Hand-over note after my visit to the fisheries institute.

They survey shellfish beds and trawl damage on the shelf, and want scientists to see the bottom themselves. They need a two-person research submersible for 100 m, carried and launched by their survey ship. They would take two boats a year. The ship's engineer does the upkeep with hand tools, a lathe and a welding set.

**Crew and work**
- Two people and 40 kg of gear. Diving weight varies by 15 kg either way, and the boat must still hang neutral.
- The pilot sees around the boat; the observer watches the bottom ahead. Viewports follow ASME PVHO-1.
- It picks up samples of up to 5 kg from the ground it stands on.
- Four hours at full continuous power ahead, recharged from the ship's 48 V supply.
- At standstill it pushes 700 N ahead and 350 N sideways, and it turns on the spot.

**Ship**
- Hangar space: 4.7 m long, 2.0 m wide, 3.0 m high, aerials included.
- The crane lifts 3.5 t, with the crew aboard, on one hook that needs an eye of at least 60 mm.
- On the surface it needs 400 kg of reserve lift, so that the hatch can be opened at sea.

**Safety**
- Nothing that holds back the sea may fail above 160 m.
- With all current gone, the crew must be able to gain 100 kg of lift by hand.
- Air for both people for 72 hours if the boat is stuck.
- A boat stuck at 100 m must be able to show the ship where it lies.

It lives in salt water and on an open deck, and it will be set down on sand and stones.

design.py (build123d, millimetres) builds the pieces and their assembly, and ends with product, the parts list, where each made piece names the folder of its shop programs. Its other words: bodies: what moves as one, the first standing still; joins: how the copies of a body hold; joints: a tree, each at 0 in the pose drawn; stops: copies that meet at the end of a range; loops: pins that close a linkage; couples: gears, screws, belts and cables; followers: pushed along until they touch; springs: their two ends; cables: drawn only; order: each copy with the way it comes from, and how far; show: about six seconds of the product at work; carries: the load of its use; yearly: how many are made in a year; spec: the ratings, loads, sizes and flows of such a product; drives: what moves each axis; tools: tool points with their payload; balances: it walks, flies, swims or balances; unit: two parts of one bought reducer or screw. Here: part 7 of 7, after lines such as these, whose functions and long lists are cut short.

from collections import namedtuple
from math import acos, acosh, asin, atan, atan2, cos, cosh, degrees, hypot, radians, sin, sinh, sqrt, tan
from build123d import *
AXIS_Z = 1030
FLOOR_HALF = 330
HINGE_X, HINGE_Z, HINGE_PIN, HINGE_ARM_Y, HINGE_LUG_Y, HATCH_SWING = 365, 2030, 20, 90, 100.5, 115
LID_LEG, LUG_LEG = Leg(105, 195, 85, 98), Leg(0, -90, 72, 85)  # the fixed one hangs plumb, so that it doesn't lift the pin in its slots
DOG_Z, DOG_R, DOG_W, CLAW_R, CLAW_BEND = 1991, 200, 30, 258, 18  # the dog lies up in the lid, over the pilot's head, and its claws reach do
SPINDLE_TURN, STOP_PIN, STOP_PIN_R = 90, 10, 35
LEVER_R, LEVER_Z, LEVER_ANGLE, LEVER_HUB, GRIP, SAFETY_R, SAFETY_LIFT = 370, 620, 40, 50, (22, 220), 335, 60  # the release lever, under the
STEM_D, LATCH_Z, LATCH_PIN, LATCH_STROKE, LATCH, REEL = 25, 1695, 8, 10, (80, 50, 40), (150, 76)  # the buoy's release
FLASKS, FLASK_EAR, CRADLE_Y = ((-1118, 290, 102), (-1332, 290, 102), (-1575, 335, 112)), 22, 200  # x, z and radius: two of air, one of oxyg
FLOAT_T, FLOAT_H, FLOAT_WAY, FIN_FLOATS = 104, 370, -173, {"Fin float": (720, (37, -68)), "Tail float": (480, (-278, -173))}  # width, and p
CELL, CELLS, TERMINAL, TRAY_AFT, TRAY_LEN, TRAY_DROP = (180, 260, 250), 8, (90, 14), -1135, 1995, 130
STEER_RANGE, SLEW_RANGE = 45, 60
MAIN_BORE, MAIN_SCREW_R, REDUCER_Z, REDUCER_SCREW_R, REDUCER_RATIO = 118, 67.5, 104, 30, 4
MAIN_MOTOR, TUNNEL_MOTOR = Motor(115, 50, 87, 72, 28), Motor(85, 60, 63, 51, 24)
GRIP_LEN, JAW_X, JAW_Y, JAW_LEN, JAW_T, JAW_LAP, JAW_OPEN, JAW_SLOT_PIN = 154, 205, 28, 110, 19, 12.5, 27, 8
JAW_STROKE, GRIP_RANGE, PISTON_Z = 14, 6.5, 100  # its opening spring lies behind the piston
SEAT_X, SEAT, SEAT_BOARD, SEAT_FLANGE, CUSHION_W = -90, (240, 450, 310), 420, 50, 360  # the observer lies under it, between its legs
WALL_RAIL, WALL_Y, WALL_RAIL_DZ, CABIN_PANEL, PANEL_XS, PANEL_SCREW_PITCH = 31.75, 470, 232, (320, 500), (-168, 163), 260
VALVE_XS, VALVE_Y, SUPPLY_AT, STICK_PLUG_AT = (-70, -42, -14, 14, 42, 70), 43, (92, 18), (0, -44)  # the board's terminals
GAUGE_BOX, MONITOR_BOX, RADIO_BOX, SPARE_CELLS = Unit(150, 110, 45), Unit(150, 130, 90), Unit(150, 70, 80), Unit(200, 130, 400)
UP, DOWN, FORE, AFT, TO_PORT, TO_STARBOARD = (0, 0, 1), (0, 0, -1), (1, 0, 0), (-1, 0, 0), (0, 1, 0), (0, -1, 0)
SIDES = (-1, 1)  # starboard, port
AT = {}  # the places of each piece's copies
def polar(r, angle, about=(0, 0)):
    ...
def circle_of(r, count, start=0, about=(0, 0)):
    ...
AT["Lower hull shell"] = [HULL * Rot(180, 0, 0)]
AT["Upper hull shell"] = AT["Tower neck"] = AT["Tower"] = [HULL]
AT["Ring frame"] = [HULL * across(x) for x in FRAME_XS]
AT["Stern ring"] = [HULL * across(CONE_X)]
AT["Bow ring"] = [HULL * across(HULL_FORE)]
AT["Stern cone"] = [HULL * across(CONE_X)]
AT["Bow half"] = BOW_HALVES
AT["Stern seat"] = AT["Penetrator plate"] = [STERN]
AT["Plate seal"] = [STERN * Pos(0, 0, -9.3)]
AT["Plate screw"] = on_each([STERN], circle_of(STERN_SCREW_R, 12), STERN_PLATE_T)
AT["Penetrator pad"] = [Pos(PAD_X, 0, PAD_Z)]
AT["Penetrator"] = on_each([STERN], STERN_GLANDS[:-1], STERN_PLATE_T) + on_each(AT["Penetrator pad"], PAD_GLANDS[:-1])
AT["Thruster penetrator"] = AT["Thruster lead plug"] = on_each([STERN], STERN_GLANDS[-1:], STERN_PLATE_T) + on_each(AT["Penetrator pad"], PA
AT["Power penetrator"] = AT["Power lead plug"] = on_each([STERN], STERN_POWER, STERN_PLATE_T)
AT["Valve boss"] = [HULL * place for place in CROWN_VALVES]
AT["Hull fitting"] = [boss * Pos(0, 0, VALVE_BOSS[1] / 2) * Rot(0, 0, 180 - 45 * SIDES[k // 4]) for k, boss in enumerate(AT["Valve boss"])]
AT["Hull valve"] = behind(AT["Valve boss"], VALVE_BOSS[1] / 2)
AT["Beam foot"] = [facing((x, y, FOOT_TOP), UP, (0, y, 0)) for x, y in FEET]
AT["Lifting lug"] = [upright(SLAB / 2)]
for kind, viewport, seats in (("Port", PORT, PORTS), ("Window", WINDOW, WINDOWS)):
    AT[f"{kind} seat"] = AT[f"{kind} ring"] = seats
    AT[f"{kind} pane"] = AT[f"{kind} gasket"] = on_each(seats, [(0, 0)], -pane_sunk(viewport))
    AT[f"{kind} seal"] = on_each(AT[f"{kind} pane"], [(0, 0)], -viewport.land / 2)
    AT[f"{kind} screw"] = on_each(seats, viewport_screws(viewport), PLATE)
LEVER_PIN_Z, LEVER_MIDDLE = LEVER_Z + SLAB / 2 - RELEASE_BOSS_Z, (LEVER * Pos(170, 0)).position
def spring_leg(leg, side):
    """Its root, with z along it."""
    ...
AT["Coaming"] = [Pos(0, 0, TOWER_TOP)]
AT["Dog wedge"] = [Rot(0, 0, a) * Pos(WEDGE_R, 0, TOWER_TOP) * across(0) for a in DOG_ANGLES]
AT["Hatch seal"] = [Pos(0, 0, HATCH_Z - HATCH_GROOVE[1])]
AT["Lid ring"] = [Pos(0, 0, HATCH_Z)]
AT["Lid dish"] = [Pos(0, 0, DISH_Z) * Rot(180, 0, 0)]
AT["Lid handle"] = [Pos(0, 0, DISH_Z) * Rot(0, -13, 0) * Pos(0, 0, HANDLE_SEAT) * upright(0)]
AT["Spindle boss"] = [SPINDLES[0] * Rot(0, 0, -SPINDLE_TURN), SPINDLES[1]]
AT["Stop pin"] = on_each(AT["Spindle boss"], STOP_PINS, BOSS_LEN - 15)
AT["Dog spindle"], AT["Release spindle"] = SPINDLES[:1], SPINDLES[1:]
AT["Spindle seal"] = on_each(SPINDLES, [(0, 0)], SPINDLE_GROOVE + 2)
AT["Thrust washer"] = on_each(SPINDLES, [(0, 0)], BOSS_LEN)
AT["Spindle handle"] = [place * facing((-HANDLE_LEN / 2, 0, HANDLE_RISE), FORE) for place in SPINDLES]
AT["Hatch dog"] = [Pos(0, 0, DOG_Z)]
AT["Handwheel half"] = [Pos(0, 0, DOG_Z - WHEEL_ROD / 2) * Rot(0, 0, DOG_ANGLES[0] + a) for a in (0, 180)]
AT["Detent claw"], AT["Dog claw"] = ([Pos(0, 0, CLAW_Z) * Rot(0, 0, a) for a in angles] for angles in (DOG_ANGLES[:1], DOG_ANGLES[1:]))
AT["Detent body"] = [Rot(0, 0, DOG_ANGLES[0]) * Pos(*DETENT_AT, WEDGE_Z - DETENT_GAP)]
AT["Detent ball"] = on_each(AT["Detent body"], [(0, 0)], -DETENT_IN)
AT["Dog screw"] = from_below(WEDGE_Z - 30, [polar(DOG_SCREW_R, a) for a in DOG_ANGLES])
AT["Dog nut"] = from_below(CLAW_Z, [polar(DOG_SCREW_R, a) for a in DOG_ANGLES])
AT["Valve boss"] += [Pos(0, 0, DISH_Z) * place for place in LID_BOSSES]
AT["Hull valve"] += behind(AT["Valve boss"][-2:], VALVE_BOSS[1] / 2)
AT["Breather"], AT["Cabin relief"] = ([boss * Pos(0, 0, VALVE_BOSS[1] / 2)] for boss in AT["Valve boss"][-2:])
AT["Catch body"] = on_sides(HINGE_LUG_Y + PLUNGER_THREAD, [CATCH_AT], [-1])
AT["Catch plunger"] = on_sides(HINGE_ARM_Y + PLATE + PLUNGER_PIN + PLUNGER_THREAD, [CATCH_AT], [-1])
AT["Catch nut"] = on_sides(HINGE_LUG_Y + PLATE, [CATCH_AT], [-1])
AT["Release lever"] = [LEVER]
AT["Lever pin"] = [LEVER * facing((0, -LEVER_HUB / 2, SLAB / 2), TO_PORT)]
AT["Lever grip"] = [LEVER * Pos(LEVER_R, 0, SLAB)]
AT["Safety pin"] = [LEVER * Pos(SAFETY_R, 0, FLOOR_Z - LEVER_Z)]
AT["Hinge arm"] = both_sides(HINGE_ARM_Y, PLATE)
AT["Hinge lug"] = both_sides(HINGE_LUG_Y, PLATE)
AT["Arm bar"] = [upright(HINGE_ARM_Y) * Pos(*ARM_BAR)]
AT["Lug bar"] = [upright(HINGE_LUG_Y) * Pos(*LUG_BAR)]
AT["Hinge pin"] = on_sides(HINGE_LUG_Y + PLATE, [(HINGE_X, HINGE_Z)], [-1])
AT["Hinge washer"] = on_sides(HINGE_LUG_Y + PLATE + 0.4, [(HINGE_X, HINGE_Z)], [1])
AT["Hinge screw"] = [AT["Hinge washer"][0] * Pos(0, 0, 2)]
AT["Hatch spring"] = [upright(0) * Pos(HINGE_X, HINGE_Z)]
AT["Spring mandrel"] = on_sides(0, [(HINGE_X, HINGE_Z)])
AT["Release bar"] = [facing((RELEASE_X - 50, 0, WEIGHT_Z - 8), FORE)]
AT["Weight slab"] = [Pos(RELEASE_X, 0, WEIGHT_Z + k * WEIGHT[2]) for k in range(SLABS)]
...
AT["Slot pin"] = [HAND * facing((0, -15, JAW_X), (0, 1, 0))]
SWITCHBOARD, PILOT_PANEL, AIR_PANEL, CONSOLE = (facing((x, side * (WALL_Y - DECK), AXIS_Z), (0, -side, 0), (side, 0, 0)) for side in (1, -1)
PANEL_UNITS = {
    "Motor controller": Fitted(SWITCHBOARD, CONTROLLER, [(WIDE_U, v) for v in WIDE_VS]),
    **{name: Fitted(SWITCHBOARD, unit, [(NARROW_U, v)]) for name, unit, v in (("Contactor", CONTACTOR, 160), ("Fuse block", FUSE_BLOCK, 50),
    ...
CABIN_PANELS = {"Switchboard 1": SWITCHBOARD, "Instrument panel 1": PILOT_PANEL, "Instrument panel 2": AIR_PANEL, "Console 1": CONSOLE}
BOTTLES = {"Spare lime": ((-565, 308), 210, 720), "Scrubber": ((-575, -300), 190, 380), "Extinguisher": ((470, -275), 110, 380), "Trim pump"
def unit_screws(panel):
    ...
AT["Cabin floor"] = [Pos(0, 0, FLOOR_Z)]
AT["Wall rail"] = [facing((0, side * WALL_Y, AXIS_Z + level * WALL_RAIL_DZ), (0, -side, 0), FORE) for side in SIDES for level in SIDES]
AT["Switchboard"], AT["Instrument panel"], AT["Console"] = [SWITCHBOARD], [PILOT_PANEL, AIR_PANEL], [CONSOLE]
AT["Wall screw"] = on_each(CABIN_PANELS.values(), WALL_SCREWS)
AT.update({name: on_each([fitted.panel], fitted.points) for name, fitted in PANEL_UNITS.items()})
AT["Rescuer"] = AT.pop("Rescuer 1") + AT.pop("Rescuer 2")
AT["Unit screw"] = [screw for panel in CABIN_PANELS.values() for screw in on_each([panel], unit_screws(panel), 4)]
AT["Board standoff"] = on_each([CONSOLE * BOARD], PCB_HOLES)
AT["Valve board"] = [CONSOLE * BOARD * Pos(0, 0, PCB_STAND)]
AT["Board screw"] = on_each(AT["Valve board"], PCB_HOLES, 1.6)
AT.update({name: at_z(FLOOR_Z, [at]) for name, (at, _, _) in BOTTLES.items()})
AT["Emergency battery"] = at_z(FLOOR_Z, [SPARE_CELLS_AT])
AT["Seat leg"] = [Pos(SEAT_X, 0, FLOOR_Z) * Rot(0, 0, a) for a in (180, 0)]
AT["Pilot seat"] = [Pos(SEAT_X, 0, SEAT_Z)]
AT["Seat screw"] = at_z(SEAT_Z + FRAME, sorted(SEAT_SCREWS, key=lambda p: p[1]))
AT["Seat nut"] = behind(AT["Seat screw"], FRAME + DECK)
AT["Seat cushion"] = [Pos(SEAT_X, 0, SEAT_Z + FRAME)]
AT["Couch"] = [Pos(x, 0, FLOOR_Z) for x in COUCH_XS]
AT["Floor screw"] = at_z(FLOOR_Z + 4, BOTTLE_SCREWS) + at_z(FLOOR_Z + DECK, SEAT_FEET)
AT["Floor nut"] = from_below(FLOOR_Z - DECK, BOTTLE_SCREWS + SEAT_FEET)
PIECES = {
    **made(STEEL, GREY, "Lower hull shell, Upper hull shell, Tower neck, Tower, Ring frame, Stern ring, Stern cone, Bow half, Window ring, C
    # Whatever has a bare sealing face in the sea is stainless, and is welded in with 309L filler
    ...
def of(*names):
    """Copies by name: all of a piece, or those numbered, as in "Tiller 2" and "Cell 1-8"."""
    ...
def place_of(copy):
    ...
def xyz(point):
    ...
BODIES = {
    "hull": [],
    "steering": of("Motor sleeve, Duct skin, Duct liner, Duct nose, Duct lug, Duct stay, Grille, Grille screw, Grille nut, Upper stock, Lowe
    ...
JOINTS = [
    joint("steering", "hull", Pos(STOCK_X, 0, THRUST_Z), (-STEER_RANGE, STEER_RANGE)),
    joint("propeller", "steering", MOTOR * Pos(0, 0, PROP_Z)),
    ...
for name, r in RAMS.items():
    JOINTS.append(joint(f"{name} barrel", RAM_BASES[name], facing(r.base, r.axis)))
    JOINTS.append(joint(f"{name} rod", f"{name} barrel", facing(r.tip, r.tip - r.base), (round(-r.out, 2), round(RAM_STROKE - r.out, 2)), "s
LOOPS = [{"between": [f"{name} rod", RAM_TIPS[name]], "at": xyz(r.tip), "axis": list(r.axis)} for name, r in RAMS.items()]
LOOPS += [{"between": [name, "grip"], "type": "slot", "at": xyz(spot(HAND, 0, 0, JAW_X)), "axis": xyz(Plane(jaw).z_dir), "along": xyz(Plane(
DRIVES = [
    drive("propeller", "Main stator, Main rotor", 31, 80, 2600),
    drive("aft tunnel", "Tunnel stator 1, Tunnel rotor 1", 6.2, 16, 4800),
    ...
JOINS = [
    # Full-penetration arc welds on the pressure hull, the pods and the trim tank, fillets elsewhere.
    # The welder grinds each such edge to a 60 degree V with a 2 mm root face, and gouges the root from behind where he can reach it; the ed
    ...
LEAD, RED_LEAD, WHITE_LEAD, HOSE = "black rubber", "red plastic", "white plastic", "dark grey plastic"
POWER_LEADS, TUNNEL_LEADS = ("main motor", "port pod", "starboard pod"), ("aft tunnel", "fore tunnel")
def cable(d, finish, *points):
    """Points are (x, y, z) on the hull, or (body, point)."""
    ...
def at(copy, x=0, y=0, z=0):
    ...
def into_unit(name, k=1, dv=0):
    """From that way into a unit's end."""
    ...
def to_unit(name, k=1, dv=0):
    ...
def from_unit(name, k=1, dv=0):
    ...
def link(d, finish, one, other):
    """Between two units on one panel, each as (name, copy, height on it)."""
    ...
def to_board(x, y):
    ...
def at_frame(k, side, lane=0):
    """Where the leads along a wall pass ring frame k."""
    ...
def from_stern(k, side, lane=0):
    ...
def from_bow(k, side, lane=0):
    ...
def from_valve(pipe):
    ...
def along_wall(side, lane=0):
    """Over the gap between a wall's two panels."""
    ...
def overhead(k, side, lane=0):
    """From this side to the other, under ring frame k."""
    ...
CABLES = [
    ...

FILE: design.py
    # Inside the motors; the main one's three phases and its Hall sensors each have their lead
    *[cable(d, LEAD, *[("steering", spot(MOTOR, x + dx, dy, z)) for x, z in ((PLUG_R, 14 - NOSE_LEN), (PLUG_R, -20), (PLUG_R + 1, 14), (PLUG_R + 7, MAIN_MOTOR.z - 6))]) for d, (dx, dy) in zip((7, 7, 7, 3), [*circle_of(4.2, 3), polar(6.6, 180)])],
    *[cable(9, LEAD, *[spot(fan, x, 0, z) for x, z in ((FAN_PLUG_R, 14 - CAP_LEN), (FAN_PLUG_R + 1, 8), (FAN_PLUG_R + 4, TUNNEL_MOTOR.z - 5))]) for fan in FANS],
    # In the cabin: 48 V
    *[cable(18, RED_LEAD, *from_stern(pod, 1, 2 * n), *to_unit("Fuse block", 1, 35 - 20 * n)) for n, pod in enumerate(POWER_LEADS[1:])],
    *[link(14, RED_LEAD, ("Fuse block", 1, dv), ("Contactor", 1, 15 - dv)) for dv in (25, 42)],
    *[link(12, RED_LEAD, ("Fuse block", 1, -20), ("Motor controller", k, -5)) for k in (1, 2, 3)],
    link(8, RED_LEAD, ("Fuse block", 1, -38), ("Converter", 1, 55)),
    cable(18, LEAD, *from_stern("main motor", 1, 4), *to_unit("Motor controller", 1, 25)),
    cable(13, LEAD, *from_stern("aft tunnel", 1, 6), *to_unit("Motor controller", 2, 25)),
    cable(13, LEAD, *from_bow("fore tunnel", 1), along_wall(1), *to_unit("Motor controller", 3, 25)),
    cable(12, RED_LEAD, *from_unit("Fuse block", 1, -30), along_wall(1, 1), *overhead(1, 1), *to_unit("Switch panel", 1, 22)),
    cable(10, LEAD, *from_stern(2, -1), along_wall(-1), *to_unit("Switch panel", 1, 14)), cable(10, LEAD, *from_bow(13, -1), *to_unit("Switch panel", 1, 6)),
    # The stop button's two circuits
    cable(8, RED_LEAD, *from_unit("Converter", 1, 40), along_wall(1, 2), *overhead(1, 1, 1), *to_unit("Stop button", 1, 18)),
    cable(6, LEAD, *from_unit("Stop button", 1, 6), *overhead(1, -1, 2), along_wall(1, 3), *to_unit("Contactor", 1, 28)),
    cable(6, RED_LEAD, *into_unit("Stop button", 1, -6)[::-1], *to_board(*SUPPLY_AT)[2:]), link(6, RED_LEAD, ("Stop button", 1, -18), ("Switch panel", 1, -2)),
    cable(6, LEAD, *from_unit("Switch panel", 1, -10), along_wall(-1, 1), *overhead(0, -1), (-372, 385, 1150), (-372, 370, 860), at("Trim pump-1", 0, 45, 130)),
    # Valves, lights and instruments
    cable(8, LEAD, *into_unit("Joystick", 1, -15)[::-1], *to_board(*STICK_PLUG_AT)[-2:]),
    *[cable(5, LEAD, *from_unit("Joystick", 1, 8 * k - 8), *overhead(1, -1, 2 + k), along_wall(1, 3 + k), *to_unit("Motor controller", k, -30)) for k in (1, 2, 3)],
    cable(5, LEAD, *from_stern(4, -1, 1), along_wall(-1, 2), *to_board(VALVE_XS[-1], VALVE_Y)),
    *[cable(5, LEAD, *from_bow(16, -1, n + 1), *to_board(x, VALVE_Y)) for n, x in enumerate(VALVE_XS[:-1])],
    cable(8, RED_LEAD, *from_unit("Converter", 1, 25), along_wall(1, 2), *overhead(1, 1, 6), *to_unit("Switch panel", 1, -16)),
    *[cable(8, LEAD, *from_bow(k, -1, 6 + n), *to_unit("Switch panel", 1, -22)) for n, k in enumerate((14, 17))], cable(8, LEAD, *from_stern(9, -1, 2), along_wall(-1, 3), *to_unit("Switch panel", 1, -26)),
    cable(6, RED_LEAD, *from_unit("Converter", 1, 10), along_wall(1), *to_unit("Monitor", 1, 50)), cable(5, LEAD, *from_bow(17, 1, 2), *to_unit("Monitor", 1, 38)),
    *[cable(6, LEAD, *from_stern(k, 1, 7 + n), along_wall(1, n), *to_unit("Monitor", 1, 24 - 14 * n)) for n, k in enumerate((3, 6, 7, 10, 11))],
    cable(5, LEAD, *from_bow(15, 1, 3), *to_unit("Monitor", 1, -46)), cable(5, LEAD, *from_unit("Fuse block", 1, -10), along_wall(1, 7), *to_unit("Battery meter", 1, 20)),
    *[cable(5, LEAD, *from_stern(pod, 1, 1 + 2 * n), along_wall(1, 8), *to_unit("Battery meter", 1, -20 * n)) for n, pod in enumerate(POWER_LEADS[1:])],
    # The emergency rail
    cable(6, RED_LEAD, *from_unit("Converter", 1, -5), *overhead(0, 1, 1), *to_unit("Emergency switch", 1, 24)),
    cable(8, RED_LEAD, at("Emergency battery-1", 20, -40, SPARE_CELLS.height), (-315, -320, 1130), (-310, -390, 1300), *to_unit("Emergency switch", 1, 16)),
    cable(6, LEAD, *from_unit("Emergency switch", 1, 8), at_frame(0, -1, 3), (-480, -370, 1180), at("Scrubber-1", 0, 0, BOTTLES["Scrubber"][2] + 40), at("Scrubber-1", 0, 0, BOTTLES["Scrubber"][2])),
    link(5, LEAD, ("Emergency switch", 1, -26), ("Air monitor", 1, 0)), link(5, LEAD, ("Emergency switch", 1, 30), ("Flask gauges", 1, -30)), cable(6, LEAD, *from_stern(12, -1, 6), *to_unit("Flask gauges", 1, 20)),
    *[cable(6, LEAD, *from_unit("Emergency switch", 1, -6 * n), *overhead(0, -1, 2 + n), along_wall(1, 5), *to_unit(name, 1, -15)) for n, name in enumerate(("Radio", "Gauge panel"))],
    cable(8, LEAD, *from_stern(1, 1, 12), along_wall(1, 6), *to_unit("Radio", 1, 10)),
    *[cable(6, LEAD, *from_stern(k, -1, 4 + n), *to_unit("Emergency switch", 1, -13 - 6 * n)) for n, k in enumerate((5, 8))],
    # Water, air and oxygen
    *[cable(10, HOSE, *from_valve(pipe), (-385, 290 + 14 * n, 1280), at("Trim pump-1", 0, 14 * n - 7, BOTTLES["Trim pump"][2] + 60), at("Trim pump-1", 0, 14 * n - 7, BOTTLES["Trim pump"][2])) for n, pipe in enumerate(("sea", "trim"))],
    cable(6, HOSE, *from_valve("depth"), at_frame(0, 1, 14), along_wall(1, 4), *to_unit("Gauge panel", 1, 20)),
    cable(8, HOSE, *from_valve("oxygen"), at_frame(0, -1, 12), *to_unit("Oxygen regulator")),
    cable(8, HOSE, *[at("Reserve oxygen-1", z=BOTTLES["Reserve oxygen"][2] + up) for up in (0, 60)], (410, 335, 1270), *overhead(1, 1, 7), along_wall(-1, 8), *to_unit("Oxygen regulator", 1, -25)),
    *[cable(8, HOSE, *from_valve(pipe), at_frame(0, -1, 13 + n), along_wall(-1, 4 + n), *to_unit("Blow valves", 1, 18 - 12 * n)) for n, pipe in enumerate(("air", "starboard blow", "vent"))],
    cable(8, HOSE, *from_valve("port blow"), *overhead(0, 1, 4)[1:], along_wall(-1, 7), *to_unit("Blow valves", 1, -18)),
]


# ---------------------------------------------------------------- Order of assembly


def put(names, way=UP, travel=None):
    """Copies that come from this way, or along "x", "y" or "z" of their own places ("-z": from the other end)."""
    steps = {}
    for copy in of(names):
        if isinstance(way, str):
            heading = getattr(Plane(place_of(copy)), way[-1] + "_dir") * (-1 if way[0] == "-" else 1)
        else:
            heading = Vector(way).normalized()
        steps.setdefault(tuple(xyz(heading)), []).append(copy)
    return [{"put": copies, "from": list(heading), "travel": travel or 120} for heading, copies in steps.items()]


def in_turn(names, way=UP, travel=None):
    return [{**step, "put": [copy]} for step in put(names, way, travel) for copy in step["put"]]


def screws(names, travel=60):
    return put(names, "z", travel)


def with_washers(kind, numbers):
    return screws(f"{kind} washer {numbers}") + screws(f"{kind} screw {numbers}")


def along(names, *moves):
    return [{"put": of(names), "path": [xyz(move) for move in moves]}]


def group(name, steps, *moves):
    return [{"group": name, "steps": steps}, {"put": ["@" + name], "path": [xyz(move) for move in moves]}]


def out(place, length, axis="z"):
    return getattr(Plane(place), axis + "_dir") * length


def with_nuts(piece, nuts, *moves):
    """A sheet whose clinch nuts are pressed in before it is welded."""
    return group(piece.lower(), [*put(piece), *put(nuts, "z", 20)], *moves)


def through_tower(names, lift=10, ahead=0):
    """From their places in the cabin: clear, across to the tower, and out."""
    return [{"put": [copy], "path": [[ahead, 0, lift], [-place_of(copy).position.X - ahead, -place_of(copy).position.Y, 0], [0, 0, 1500]]} for copy in of(names)]


def unscrewed_through_tower(names, length):
    """The same for what first leaves along its own axis."""
    return [{"put": [copy], "path": [xyz(out(place_of(copy), length)), xyz(-Vector(at(copy, z=length).X, at(copy, z=length).Y)), [0, 0, 1500]]} for copy in of(names)]


def cylinder(k):
    return f"Ram barrel {k}, Ram rod {k}, Eye bush {k}, Eye bush {k + 4}"


def bearing(size, number):
    return f"{size} inner ring {number}, {size} outer ring {number}"


def shell_screws(side, level):
    count = lambda keys: sum(len(SHELL_SCREWS[key]) for key in keys)
    start = count(list(SHELL_SCREWS)[: list(SHELL_SCREWS).index((side, level))])
    return with_washers("Shell", f"{start + 1}-{start + count([(side, level)])}")


def shell_steps(seal):
    (side, level), shell = RIM_SEALS[seal], seal.replace("seal", "shell")
    gland = [*put("Flash gland", "z"), *put("Flash gland nut", "z", 20)] if side < 0 and level < 0 else []
    return group(shell.lower(), [*put(shell), *put(seal, (0, -side, -level)), *gland], (0, 500 * side, 0)) + shell_screws(side, level)


def flask_steps(name, k, *moves):
    return group(f"{name.lower()} flask {k}", [*put(f"{name} flask {k}"), *in_turn(f"{name} collar {2 * k - 1}-{2 * k}", "-z", 600)], *moves, (0, 900, 0))


def cabin_panel_steps(name, panel):
    """A panel is fitted out on the bench, lowered through the tower and screwed to its rails."""
    before = list(CABIN_PANELS.values())[: list(CABIN_PANELS).index(name)]
    first, inward = sum(len(unit_screws(other)) for other in before), out(panel, WALL_Y - 70)
    units = ", ".join(unit for unit, fitted in PANEL_UNITS.items() if fitted.panel is panel)
    board = [*put("Board standoff", "z"), *put("Valve board", "z"), *screws("Board screw")] if panel is CONSOLE else []
    steps = group(name.lower(), [*put(name), *put(units, "z"), *screws(f"Unit screw {first + 1}-{first + len(unit_screws(panel))}"), *board], inward, (-panel.position.X, 0, 0), (0, 0, 1500))
    return steps + unscrewed_through_tower(f"Wall screw {4 * len(before) + 1}-{4 * len(before) + 4}", WALL_Y - 70)


HULL_WELDING = [
    *put("Lower hull shell"), *put("Ring frame", UP, 1200), *put("Wall rail", "z"), *put("Spindle boss 2", DOWN), *put("Upper hull shell", UP, 700), *put("Stern ring", AFT), *put("Bow ring", FORE), *with_nuts("Cabin floor", "Floor nut", (0, 0, 8), (1400, 0, 0)),
    *put("Stern cone", AFT), *put("Stern seat", AFT), *in_turn("Bow half", FORE), *put("Window seat", "z", 200), *put("Tower neck, Penetrator pad", UP, 300), *put("Tower", UP, 200), *put("Port seat, Valve boss 1-8, Beam foot", "z"),
    *group("coaming", [*put("Coaming"), *put("Dog wedge", DOWN), *put("Hinge lug", (1, 0, 1)), *put("Lug bar", UP)], (0, 0, 200)), *put("Lifting lug", AFT, 300),
    *put("Keel wall", DOWN, 700), *put("Aft tank wall 1, Fore tank wall 1", TO_STARBOARD, 500), *put("Aft tank wall 2, Fore tank wall 2", TO_PORT, 500), *put("Cross beam", DOWN, 200), *put("Keel plate", AFT, 600),
    *put("Stringer", "y", 500), *put("Tail stringer", AFT), *put("Shell tab", "z"), *put("Seam tab", "y"), *put("Fender", "y", 500),
]

HULL_FITTING = [
    *put("Tank gland", "z", 60), *put("Tank gland nut", "z", 15), *put("Anode 7-14", "z", 60), *screws("Hull anode screw 1-16"), *[step for seal in RIM_SEALS for step in shell_steps(seal)],
    *put("Port pane, Window pane", "z"), *put("Port seal, Window seal", "z"), *put("Port gasket, Window gasket", "z"), *put("Window ring", "z"), *screws("Window screw"), *put("Vent valve, Side transducer", "z", 40),
    *[step for k, side in enumerate(SIDES, 1) for name in ("Tank gasket", "Tank cover") for step in along(f"{name} {k}", (0, -side * 5, 0), (-100, 0, 400))],
    *[step for copy in of("Tank cover bolt") for step in along(" ".join(copy.split("-")), out(place_of(copy), 18), (-200, 0, 200))],
    *group("stern plate", [*put("Penetrator plate"), *put("Plate seal", FORE), *screws("Penetrator 1-12, Power penetrator, Thruster penetrator 1")], (-45, 0, 0), (0, 0, 900)), *screws("Penetrator 13-17, Thruster penetrator 2, Hull fitting"), *unscrewed_through_tower("Hull valve 1-8", 120),
    *[step for copy in of("Plate screw") for step in along(" ".join(copy.split("-")), (-50, 0, 0), (0, 0, 900 if place_of(copy).position.Z > AXIS_Z - 1 else -900))],
    *through_tower("Stop pin 3-4, Thrust washer 2", 400),
    {**along("Release lever", (0, FLOOR_HALF + 35 - LEVER_MIDDLE.Y, 0), (0, 0, 200), (-LEVER_MIDDLE.X, -FLOOR_HALF - 35, 0), (0, 0, 1500))[0], "turn": {"at": xyz(LEVER_MIDDLE), "axis": list(DOWN), "angle": LEVER_ANGLE}},
    *group("release", [*put("Release spindle"), *put("Spindle seal 2", UP)], (0, 0, -450)),
    *along("Spindle handle 2", (95, 0, 0), (0, 0, 40), (0, -40, 0), (-95, 0, 0), (0, 0, 1800)), *along("Lever pin", out(AT["Lever pin"][0], 52), (0, 0, 1800)),
]
CABIN = [
    *[step for name, panel in CABIN_PANELS.items() for step in cabin_panel_steps(name, panel)],
    *through_tower(", ".join(BOTTLES) + ", Emergency battery"), *through_tower("Floor screw 1-12", 740), *through_tower("Couch 1, Couch 5, Couch 2, Couch 4, Couch 3"), *through_tower("Lever grip, Safety pin", 60),
    *[step for k, side in enumerate(SIDES, 1) for step in group(f"seat leg {k}", [*put(f"Seat leg {k}"), *put(f"Seat nut {2 * k - 1}-{2 * k}", "z", 20)], (0, 0, 50), (-SEAT_X, -side * SEAT[1] / 2, 0), (0, 0, 1500))],
    *through_tower("Floor screw 13-16", 400), *group("seat", [*put("Pilot seat"), *put("Seat cushion")], (0, 0, 10), (-SEAT_X - 15, 0, 0), (0, 0, 1500)), *through_tower("Seat screw", 80),
]
HATCH = [
    *put("Hatch seal"),
    {"group": "dog", "steps": [*put("Dog spindle"), *put("Hatch dog", DOWN), *put("Dog claw, Detent claw", DOWN), *in_turn("Handwheel half", DOWN), *put("Spindle seal 1"), *put("Dog nut", DOWN), *screws("Dog screw")]},
    {"put": ["@dog"], "turn": {"at": [0, 0, DOG_Z], "axis": list(DOWN), "angle": 60}, "from": list(UP), "travel": 200},
    *along("Detent body, Detent ball", (0, 0, -30), (-200, 0, 0), (0, 0, 300)),
    *group("lid", [*put("Lid ring"), *put("Lid dish"), *put("Spindle boss 1, Lid handle, Hinge arm"), *put("Valve boss 9-10", "z"), *put("Arm bar, Stop pin 1-2"), *screws("Hull valve 9-10, Breather, Cabin relief")], (0, 0, 300)),
    *put("Thrust washer 1"), *put("Spindle handle 1", FORE),
    *group("hatch spring", [*put("Hatch spring"), *put("Spring mandrel", "z", 130)], (0, 0, 150)), *put("Hinge pin", "z", 200), *put("Hinge washer", "z"), *screws("Hinge screw"), *put("Catch nut", "z"), *put("Catch body, Catch plunger", "z"),
]


def tunnel_thruster(k):
    fan, first = FANS[k - 1], 3 * k
    shaft = [*put(f"Thruster shaft {k}"), *put(f"Tunnel rotor {k}", "z"), *put(bearing("Small", first), "-z"), *put(bearing("Small", first + 1), "z"), *put(bearing("Small", first + 2), "z")]
    cap = [*put(f"Thruster cap {k}"), *put(f"Cap seal {k}", "z"), *screws(f"Thruster plug {k}, Compensator {k + 1}")]
    motor = [*put(f"Thruster housing {k}"), *put(f"Tunnel stator {k}", "-z"), *group(f"tunnel shaft {k}", shaft, out(fan, -200)), *put(f"Thruster shaft seal {k}", "z"), *group(f"tunnel cap {k}", cap, out(fan, -100)), *screws(f"Cap screw {4 * k - 3}-{4 * k}")]
    return [*along(f"Tunnel grommet {k}", out(fan, -30, "x"), out(fan, -200)), *group(f"tunnel motor {k}", motor, out(fan, -400)), *screws(f"Spider screw {3 * k - 2}-{3 * k}"),
            *group(f"tunnel propeller {k}", [*put(f"Thruster hub {k}"), *put(f"Thruster blade {4 * k - 3}-{4 * k}", "x")], out(fan, 300)), *put(f"Thruster pin {k}", "z", 60)]


AFT_BEAM = [
    *put("Aft frame 1"), *put("Cover nut 1-12", "z", 20), *put("Beam bulkhead, Steering shelf, Tunnel 1", TO_PORT),
    *group("trim tank", [*put("Trim tank"), *put("Trim head", "-z"), *put("Trim boss", "z")], (0, 500, 0)), *with_nuts("Aft frame 2", "Cover nut 13-24", (0, 120, 0)), *in_turn("Ram anchor 1, Anchor rib 1, Stop post 1-2"), *put("Spider 1", "z", 300), *put("Beam pillar 1-4"),
    *with_nuts("Aft deck", "Tail lid nut", (0, 0, 120)), *put("Grab rail, Buoy foot"), *put("Panel tab 1-2", "z"), *group("belly", [*put("Aft belly"), *put("Beam post, Sloped tab 1-2"), *put("Guard rail", DOWN)], (0, 0, -700)),
    *put("Trim fitting", "z", 200), *tunnel_thruster(1), *along("Stock bush 2", (0, 0, 100), (-100, 0, 0), (0, 0, 300)), *with_washers("Bush", "5-8"), *along("Steering pack", (0, 0, 42), (-300, 0, 0), (0, 600, 0)), *screws("Pack screw 1-4", 25),
    *put("Aft panel 1, Mid panel 1", TO_STARBOARD), *put("Aft panel 2, Mid panel 2", TO_PORT), *screws("Aft panel screw"), *put("Trim cover", "-z"), *screws("Cover screw"),
    *put("Grommet 4, Slot liner 1", "z"), *put("Latch case, Latch pin", DOWN, 200), *put("Line reel", DOWN, 300), *screws("Latch screw"),
]
FORE_BEAM = [
    *put("Fore frame 1"), *put("Light nut", "z", 20), *put("Tunnel 2, Nose floor", TO_PORT), *put("Nose bulkhead", DOWN), *put("Fore frame 2", TO_PORT), *in_turn("Ram anchor 2, Anchor rib 2, Stop post 3-4"), *put("Spider 2", "z", 300), *put("Beam pillar 5-8"),
    *with_nuts("Fore deck", "Nose lid nut", (0, 0, 120)), *put("Fore belly", DOWN), *put("Drum", DOWN), *put("Drum floor", DOWN), *put("Grab loop 5-6"),
    *tunnel_thruster(2), *put("Stock bush 3-4", "z", 200), *with_washers("Bush", "9-16"), *put("Arm pack", TO_PORT, 400),
    *along("Pack screw 5, Pack screw 7", (0, 0, -40), (0, 300, 0)), *along("Pack screw 6, Pack screw 8", (0, 0, -40), (0, -300, 0)),
    *put("Fore panel 1", TO_STARBOARD), *put("Fore panel 2", TO_PORT), *screws("Fore panel screw"), *put("Grommet 3, Small grommet 3-4, Slot liner 2", "z"), *put("Compass", FORE), *screws("Compass screw", 25),
]
MAIN_MOTOR_UNIT = [
    *put("Motor housing"), *put("Reducer case, Reducer input, Reducer output", AFT, 200), *screws("Reducer screw", 130), *put("Main stator", FORE, 150),
    *group("rotor", [*put("Rotor shaft"), *put("Main rotor", AFT), *put(bearing("Small", 1), FORE), *put(bearing("Small", 2), AFT), *put("Rotor key", UP)], (200, 0, 0)),
    *group("motor nose", [*put("Motor nose"), *put("Main seal ring 1", AFT), *screws("Main plug, Compensator 1")], (100, 0, 0)),
    *group("propeller shaft", [*put("Propeller shaft"), *put(bearing("Large", 1), FORE), *put(bearing("Large", 2), AFT), *put("Shaft key", UP)], (-150, 0, 0)),
    *group("bearing housing", [*put("Bearing housing"), *put("Main seal ring 2", FORE), *put("Main shaft seal", AFT)], (-250, 0, 0)), *screws("Housing screw"),
]
MAIN_THRUSTER = [
    *put("Motor sleeve"), *put("Upper stock"), *put("Lower stock", DOWN), *put("Stock collar"), *put("Duct lug", AFT), *put("Duct stay", "x"), *group("duct nose", in_turn("Duct nose", "y"), (-120, 0, 0)), *put("Duct liner", AFT), *with_nuts("Duct skin", "Grille nut", (-300, 0, 0)),
    *group("main motor", MAIN_MOTOR_UNIT, (450, 0, 0)), *screws("Sleeve screw"),
    *group("propeller", [*put("Propeller hub"), *put("Propeller blade", "x")], (-300, 0, 0)), *put("Propeller pin", "z", 90), *put("Grille", AFT), *screws("Grille screw"),
]
FIN = [
    *put("Fin bottom"), *put("Fin skid", DOWN), *put("Fin bulkhead, Fin post, Sloped tab 3-6"), *put("Flask cradle 1"), *with_nuts("Flask cradle 2", "Flask nut", (0, 0, 120)),
    *with_nuts("Fin frame 1", "Anode nut 1-6", (0, 0, 120)), *with_nuts("Fin frame 2", "Anode nut 7-12", (0, 0, 120)), *put("Beam boss", FORE), *with_nuts("Fin deck", "Bush nut, Sounder nut", (0, 0, 120)), *put("Fin gusset, Deck strip"), *put("Corner strip 1", TO_STARBOARD), *put("Corner strip 2", TO_PORT), *put("Panel tab 3-6", "z"),
    *[step for name, (_, xs) in FIN_FLOATS.items() for k, x in enumerate(xs, 1) for step in along(f"{name} {k}", *[out(floor_of(FIN_TAIL), FLOAT_WAY - x, "x")] * (x != FLOAT_WAY), (0, 900, 0))],
    *put("Sounder head, Log head", "z"), *along("Head nut", (0, 0, 200), (-100, 0, 0), (0, -300, 0)), *put("Air filler, Oxygen filler", "z"), *along("Filler nut", (0, -40, 0), (0, 0, -150), (0, 300, 0)),
    *flask_steps("Air", 1, (FLASKS[1][0] - FLASKS[0][0], 0, 0)), *flask_steps("Air", 2), *flask_steps("Oxygen", 1), *screws("Flask screw"), *put("Stock bush 1"), *put("Echo sounder, Log"), *with_washers("Bush", "1-4"), *screws("Sounder screw"),
    *put("Fin panel, Horn panel 1, Seam strip 1, Starboard fin tail", TO_STARBOARD), *put("Fin door, Filler panel, Horn panel 2, Seam strip 2, Port fin tail", TO_PORT), *put("Anode 1-6, Grommet 1-2, Small grommet 1-2", "z"), *screws("Fin panel screw, Fin tail screw, Anode screw"),
]


def pod(k):
    def share(name):
        count = len(AT[name]) // 2
        return f"{name} {count * (k - 1) + 1}-{count * k}"

    first = len(AT["Cell pad"]) // 2 * (k - 1)
    strap = group(f"cell strap {k}", [*put(f"Cell strap {k}"), *put(f"Cell pad {first + CELLS}-{first + len(AT['Cell pad']) // 2}", "z", 20)], (0, 0, 300))
    tray = [*put(share("Cell tray")), *put(share("Tray nut"), "z", 20), *put(f"Cell pad {first + 1}-{first + CELLS - 1}"), *in_turn(share("Cell"), UP, 300), *strap,
            *put(f"Pod fuse {k}, Recombiner {k}, Pod sensor {k}", UP, 300), *screws(share("Strap screw") + ", " + share("Pod unit screw"))]
    rails = [step for n in (2 * k - 1, 2 * k) for step in group(f"tray rail {n}", [*put(f"Tray rail {n}"), *put(f"Rail nut {2 * n - 1}-{2 * n}", "z", 20), *screws(f"Tray keeper {n}")], (-TRAY_LEN - 200, 0, 0))]
    return [
        *put(share("Pod tube")), *rails, *put(share("Pod band"), FORE), *put(share("Pod stud"), "z"), *put(share("Pod head"), FORE), *put(share("Pod flange"), AFT), *put(share("Pod boss")), *put(share("Pod skid"), DOWN), *put(share("Pod saddle"), (0, -SIDES[k - 1], 1)), *put(share("Skid gusset"), (0, SIDES[k - 1], 0)),
        *(put("Flash bracket") if k == 1 else []), *group(f"tray {k}", tray, (-TRAY_LEN - 200, 0, 0)), *screws(share("Tray screw"), 30), *screws(", ".join(share(name) for name in ("Pod plug", "Relief valve", "Purge valve"))),
        *group(f"pod cover {k}", [*put(share("Pod cover")), *put(share("Pod seal"), FORE)], (-100, 0, 0)), *screws(share("Pod screw")),
    ]


HAND_UNIT = [
    *put("Jaw cylinder, Jaw rod", "z"), *screws("Hand screw", 160), *group("palm", [*put("Palm"), *put("Palm lug", "y")], out(HAND, 120)), *screws("Palm screw"),
    *in_turn("Jaw", "y"), *put("Jaw pin", "z"), *put("Slot pin", "z"),
]
ARM = [
    *put("Upper arm plate 1"), *put("Arm tie", TO_PORT), *put("Upper arm plate 2", TO_PORT),
    *group("forearm", [*put("Wrist flange"), *put("Forearm cheek", "-x"), *put("Pivot bush 3-4", "z"), *put("Wrist case, Wrist output", "z"), *screws("Wrist screw"),
                       *HAND_UNIT, *put(cylinder(4), out(RAMS["elbow"].barrel, -1, "x")), *put("Crank pin 2", "z")], out(UPPER, -300, "y")),
    *put("Eye spacer 3-4", out(UPPER, -1, "y")), *screws("Pivot screw 2, Pivot screw 4", 100),
]

ORDER = [
    *HULL_WELDING, *HULL_FITTING, *CABIN, *HATCH,
    *group("aft beam", AFT_BEAM, (0, 0, 5), (-400, 0, 0), (0, 0, 900)), *group("fore beam", FORE_BEAM, (0, 0, 20), (800, 0, 0), (0, 0, 900)),
    *[step for name in ("Deck washer", "Deck bolt") for copy in of(name) for step in along(" ".join(copy.split("-")), (0, 0, 135), (0, 3 * place_of(copy).position.Y, 0))], *put("Port ring", "z"), *screws("Port screw"), *screws("Power lead plug, Thruster lead plug", 20),
    *group("tail shell", [*put("Tail shell"), *put("Tail fender", AFT)], (-700, 0, 0)), *with_washers("Shell", f"{len(AT['Shell screw']) - len(TAIL_SHELL_SCREWS) + 1}-{len(AT['Shell screw'])}"),
    *group("main thruster", MAIN_THRUSTER, (0, 0, -500)), *group("fin", FIN, (0, 0, -700)), *screws("Beam bolt"), *put("Keel float, Fore float", DOWN, 500),
    *along("Tiller 1", (0, 0, 40), (-120, 0, 0), (0, 0, 300)), *along("Tiller pin 1", out(AT["Tiller pin"][0], -80), (0, -400, 0)), *put("Sensor magnet"), *put(cylinder(1)), *screws("Eye screw 1-2"),
    *group("angle sensor", [*put("Sensor bracket"), *put("Angle sensor", DOWN, 40), *screws("Sensor screw")], (0, 0, 50), (-100, 0, 0), (0, -400, 0)), *screws("Bracket screw"),
    *group("starboard beam tail", [*put("Starboard beam tail"), *put("Loop doubler 1", "-z", 30), *put("Grab loop 1-2", TO_STARBOARD)], (0, -200, 0)), *group("port beam tail", [*put("Port beam tail"), *put("Loop doubler 2", "-z", 30), *put("Grab loop 3-4", TO_PORT)], (0, 200, 0)), *screws("Beam tail screw"),
    *group("mast", [*put("Tail lid"), *screws(", ".join(MAST)), *put("Mast nut", "z", 40)], (0, 0, 120)), *screws("Tail lid screw"),
    *group("starboard pod", pod(1), (0, -600, 0)), *group("port pod", pod(2), (0, 600, 0)), *screws("Saddle bolt"), *put("Saddle nut", "z", 40), *put("Anode 15-18", "z", 60), *screws("Hull anode screw 17-24"),
    *group("yoke", [*put("Yoke flange"), *put("Slew column"), *put("Yoke cheek", DOWN), *put("Pivot bush 1-2", "z")], (0, 0, -400)),
    *put("Tiller 2"), *along("Tiller pin 2", out(AT["Tiller pin"][1], -75), (0, 0, 200)), *put(cylinder(2)), *screws("Eye screw 3-4"), *put("Nose lid"), *put("Nose band", FORE, 500), *screws("Nose lid screw, Nose band screw"),
    *put(cylinder(3), out(RAMS["shoulder"].barrel, -1, "x")), *put("Crank pin 1", "z"), *group("arm", ARM, out(UPPER, -300, "y")), *put("Eye spacer 1-2", out(UPPER, 1, "y")), *screws("Pivot screw 1, Pivot screw 3", 100), *put("Pivot washer", "z"), *put("Pivot nut", "z"),
    *put("Camera, Lamp, Flash", TO_STARBOARD), *screws("Light screw, Flash screw"), *group("drop weight", in_turn("Weight slab, Weight cap"), (0, 0, -200)), *put("Release bar", FORE),
    {"group": "buoy", "steps": [*put("Buoy stem"), *put("Buoy base"), *put("Buoy spacer"), *put("Buoy float", UP, 200), *put("Buoy shell", UP, 200), *screws("Buoy bolt", 200)]},
    {"put": ["@buoy"], "from": list(UP), "travel": 120, "aside": {"Latch pin-1": [LATCH_STROKE, 0, 0]}},
]

# With two people, 40 kg of gear and the trim tank half full the boat hangs neutral and level in sea water, its centre of buoyancy 80 above its centre of gravity.
# The trim tank changes its weight by 20 kg either way. Blowing the side tanks lifts 480 kg, and the drop weight is 141 kg.
# Two people have oxygen for 92 hours, 18 of them in the cabin's own bottle; 28 kg of soda lime and the emergency battery last 80. Each has a self-rescuer against smoke.
product = {
    "name": "Two-person shelf submersible",
    "yearly": 2,
    "pieces": PIECES,
    "bodies": BODIES,
    "joins": JOINS,
    "joints": JOINTS,
    "loops": LOOPS,
    "couples": [{"follows": "main rotor", "drive": "propeller", "ratio": REDUCER_RATIO, "between": ["Reducer input-1", "Reducer output-1"], "unit": True}],
    "stops": [{"joint": name, "at": angle, "between": of(pair)} for name, angle, pair in (
        ("hatch", 0, "Lid ring, Coaming"), ("hatch", HATCH_SWING, "Hinge arm 1, Coaming"), ("dog", 0, "Spindle handle 1, Stop pin 2"), ("dog", SPINDLE_TURN, "Spindle handle 1, Stop pin 1"),
        ("release", 0, "Spindle handle 2, Stop pin 3"), ("release", SPINDLE_TURN, "Spindle handle 2, Stop pin 4"),
        ("steering", -STEER_RANGE, "Tiller 1, Stop post 1"), ("steering", STEER_RANGE, "Tiller 1, Stop post 2"), ("slew", -SLEW_RANGE, "Tiller 2, Stop post 3"), ("slew", SLEW_RANGE, "Tiller 2, Stop post 4"))],
    "followers": [{"joint": "detent", "between": ["Detent ball-1", "Dog wedge-1"], "toward": 1}],
    "springs": [{"copy": "Hatch spring-1", **{end: [body, xyz(spot(AT["Hatch spring"][0] * spring_leg(leg, side), 0, 0, leg.length))] for end, body, leg, side in (("from", "hull", LUG_LEG, -1), ("to", "hatch", LID_LEG, 1))}}],
    "drives": DRIVES,
    "tools": [{"on": "Palm-1", "at": xyz(spot(HAND, 0, 0, JAW_X + JAW_LEN - 25)), "payload_kg": 5}],
    "balances": True,  # it swims
    "carries": [{"on": ["Pilot seat-1"], "newtons": 1000}],
    "cables": CABLES,
    "order": ORDER,
    "show": [
        {"move": {"propeller": 720, "steering": 35, "aft tunnel": 1080, "fore tunnel": -1080}, "seconds": 1.5},
        {"move": {"propeller": 1440, "steering": -35, "aft tunnel": 2160, "fore tunnel": -2160, "shoulder": 60, "elbow": 30, "grip": GRIP_RANGE}, "seconds": 1.5},
        {"move": {"steering": 0, "slew": 35, "shoulder": 30, "elbow": 40, "wrist": 90}, "seconds": 1},
        {"move": {"grip": -GRIP_RANGE, "dog": SPINDLE_TURN}, "seconds": 0.7},
        {"move": {"slew": -25, "shoulder": 55, "elbow": 105, "wrist": 0, "hatch": HATCH_SWING}, "seconds": 1.5},
    ],
    # The mass is an estimate: about 3 t diving, less crew and payload
    "spec": {"grams": 2750000, "volts": 48, "loads": [{"joint": "dog", "newton_metres": 45}, {"joint": "release", "newton_metres": 30}]},
}
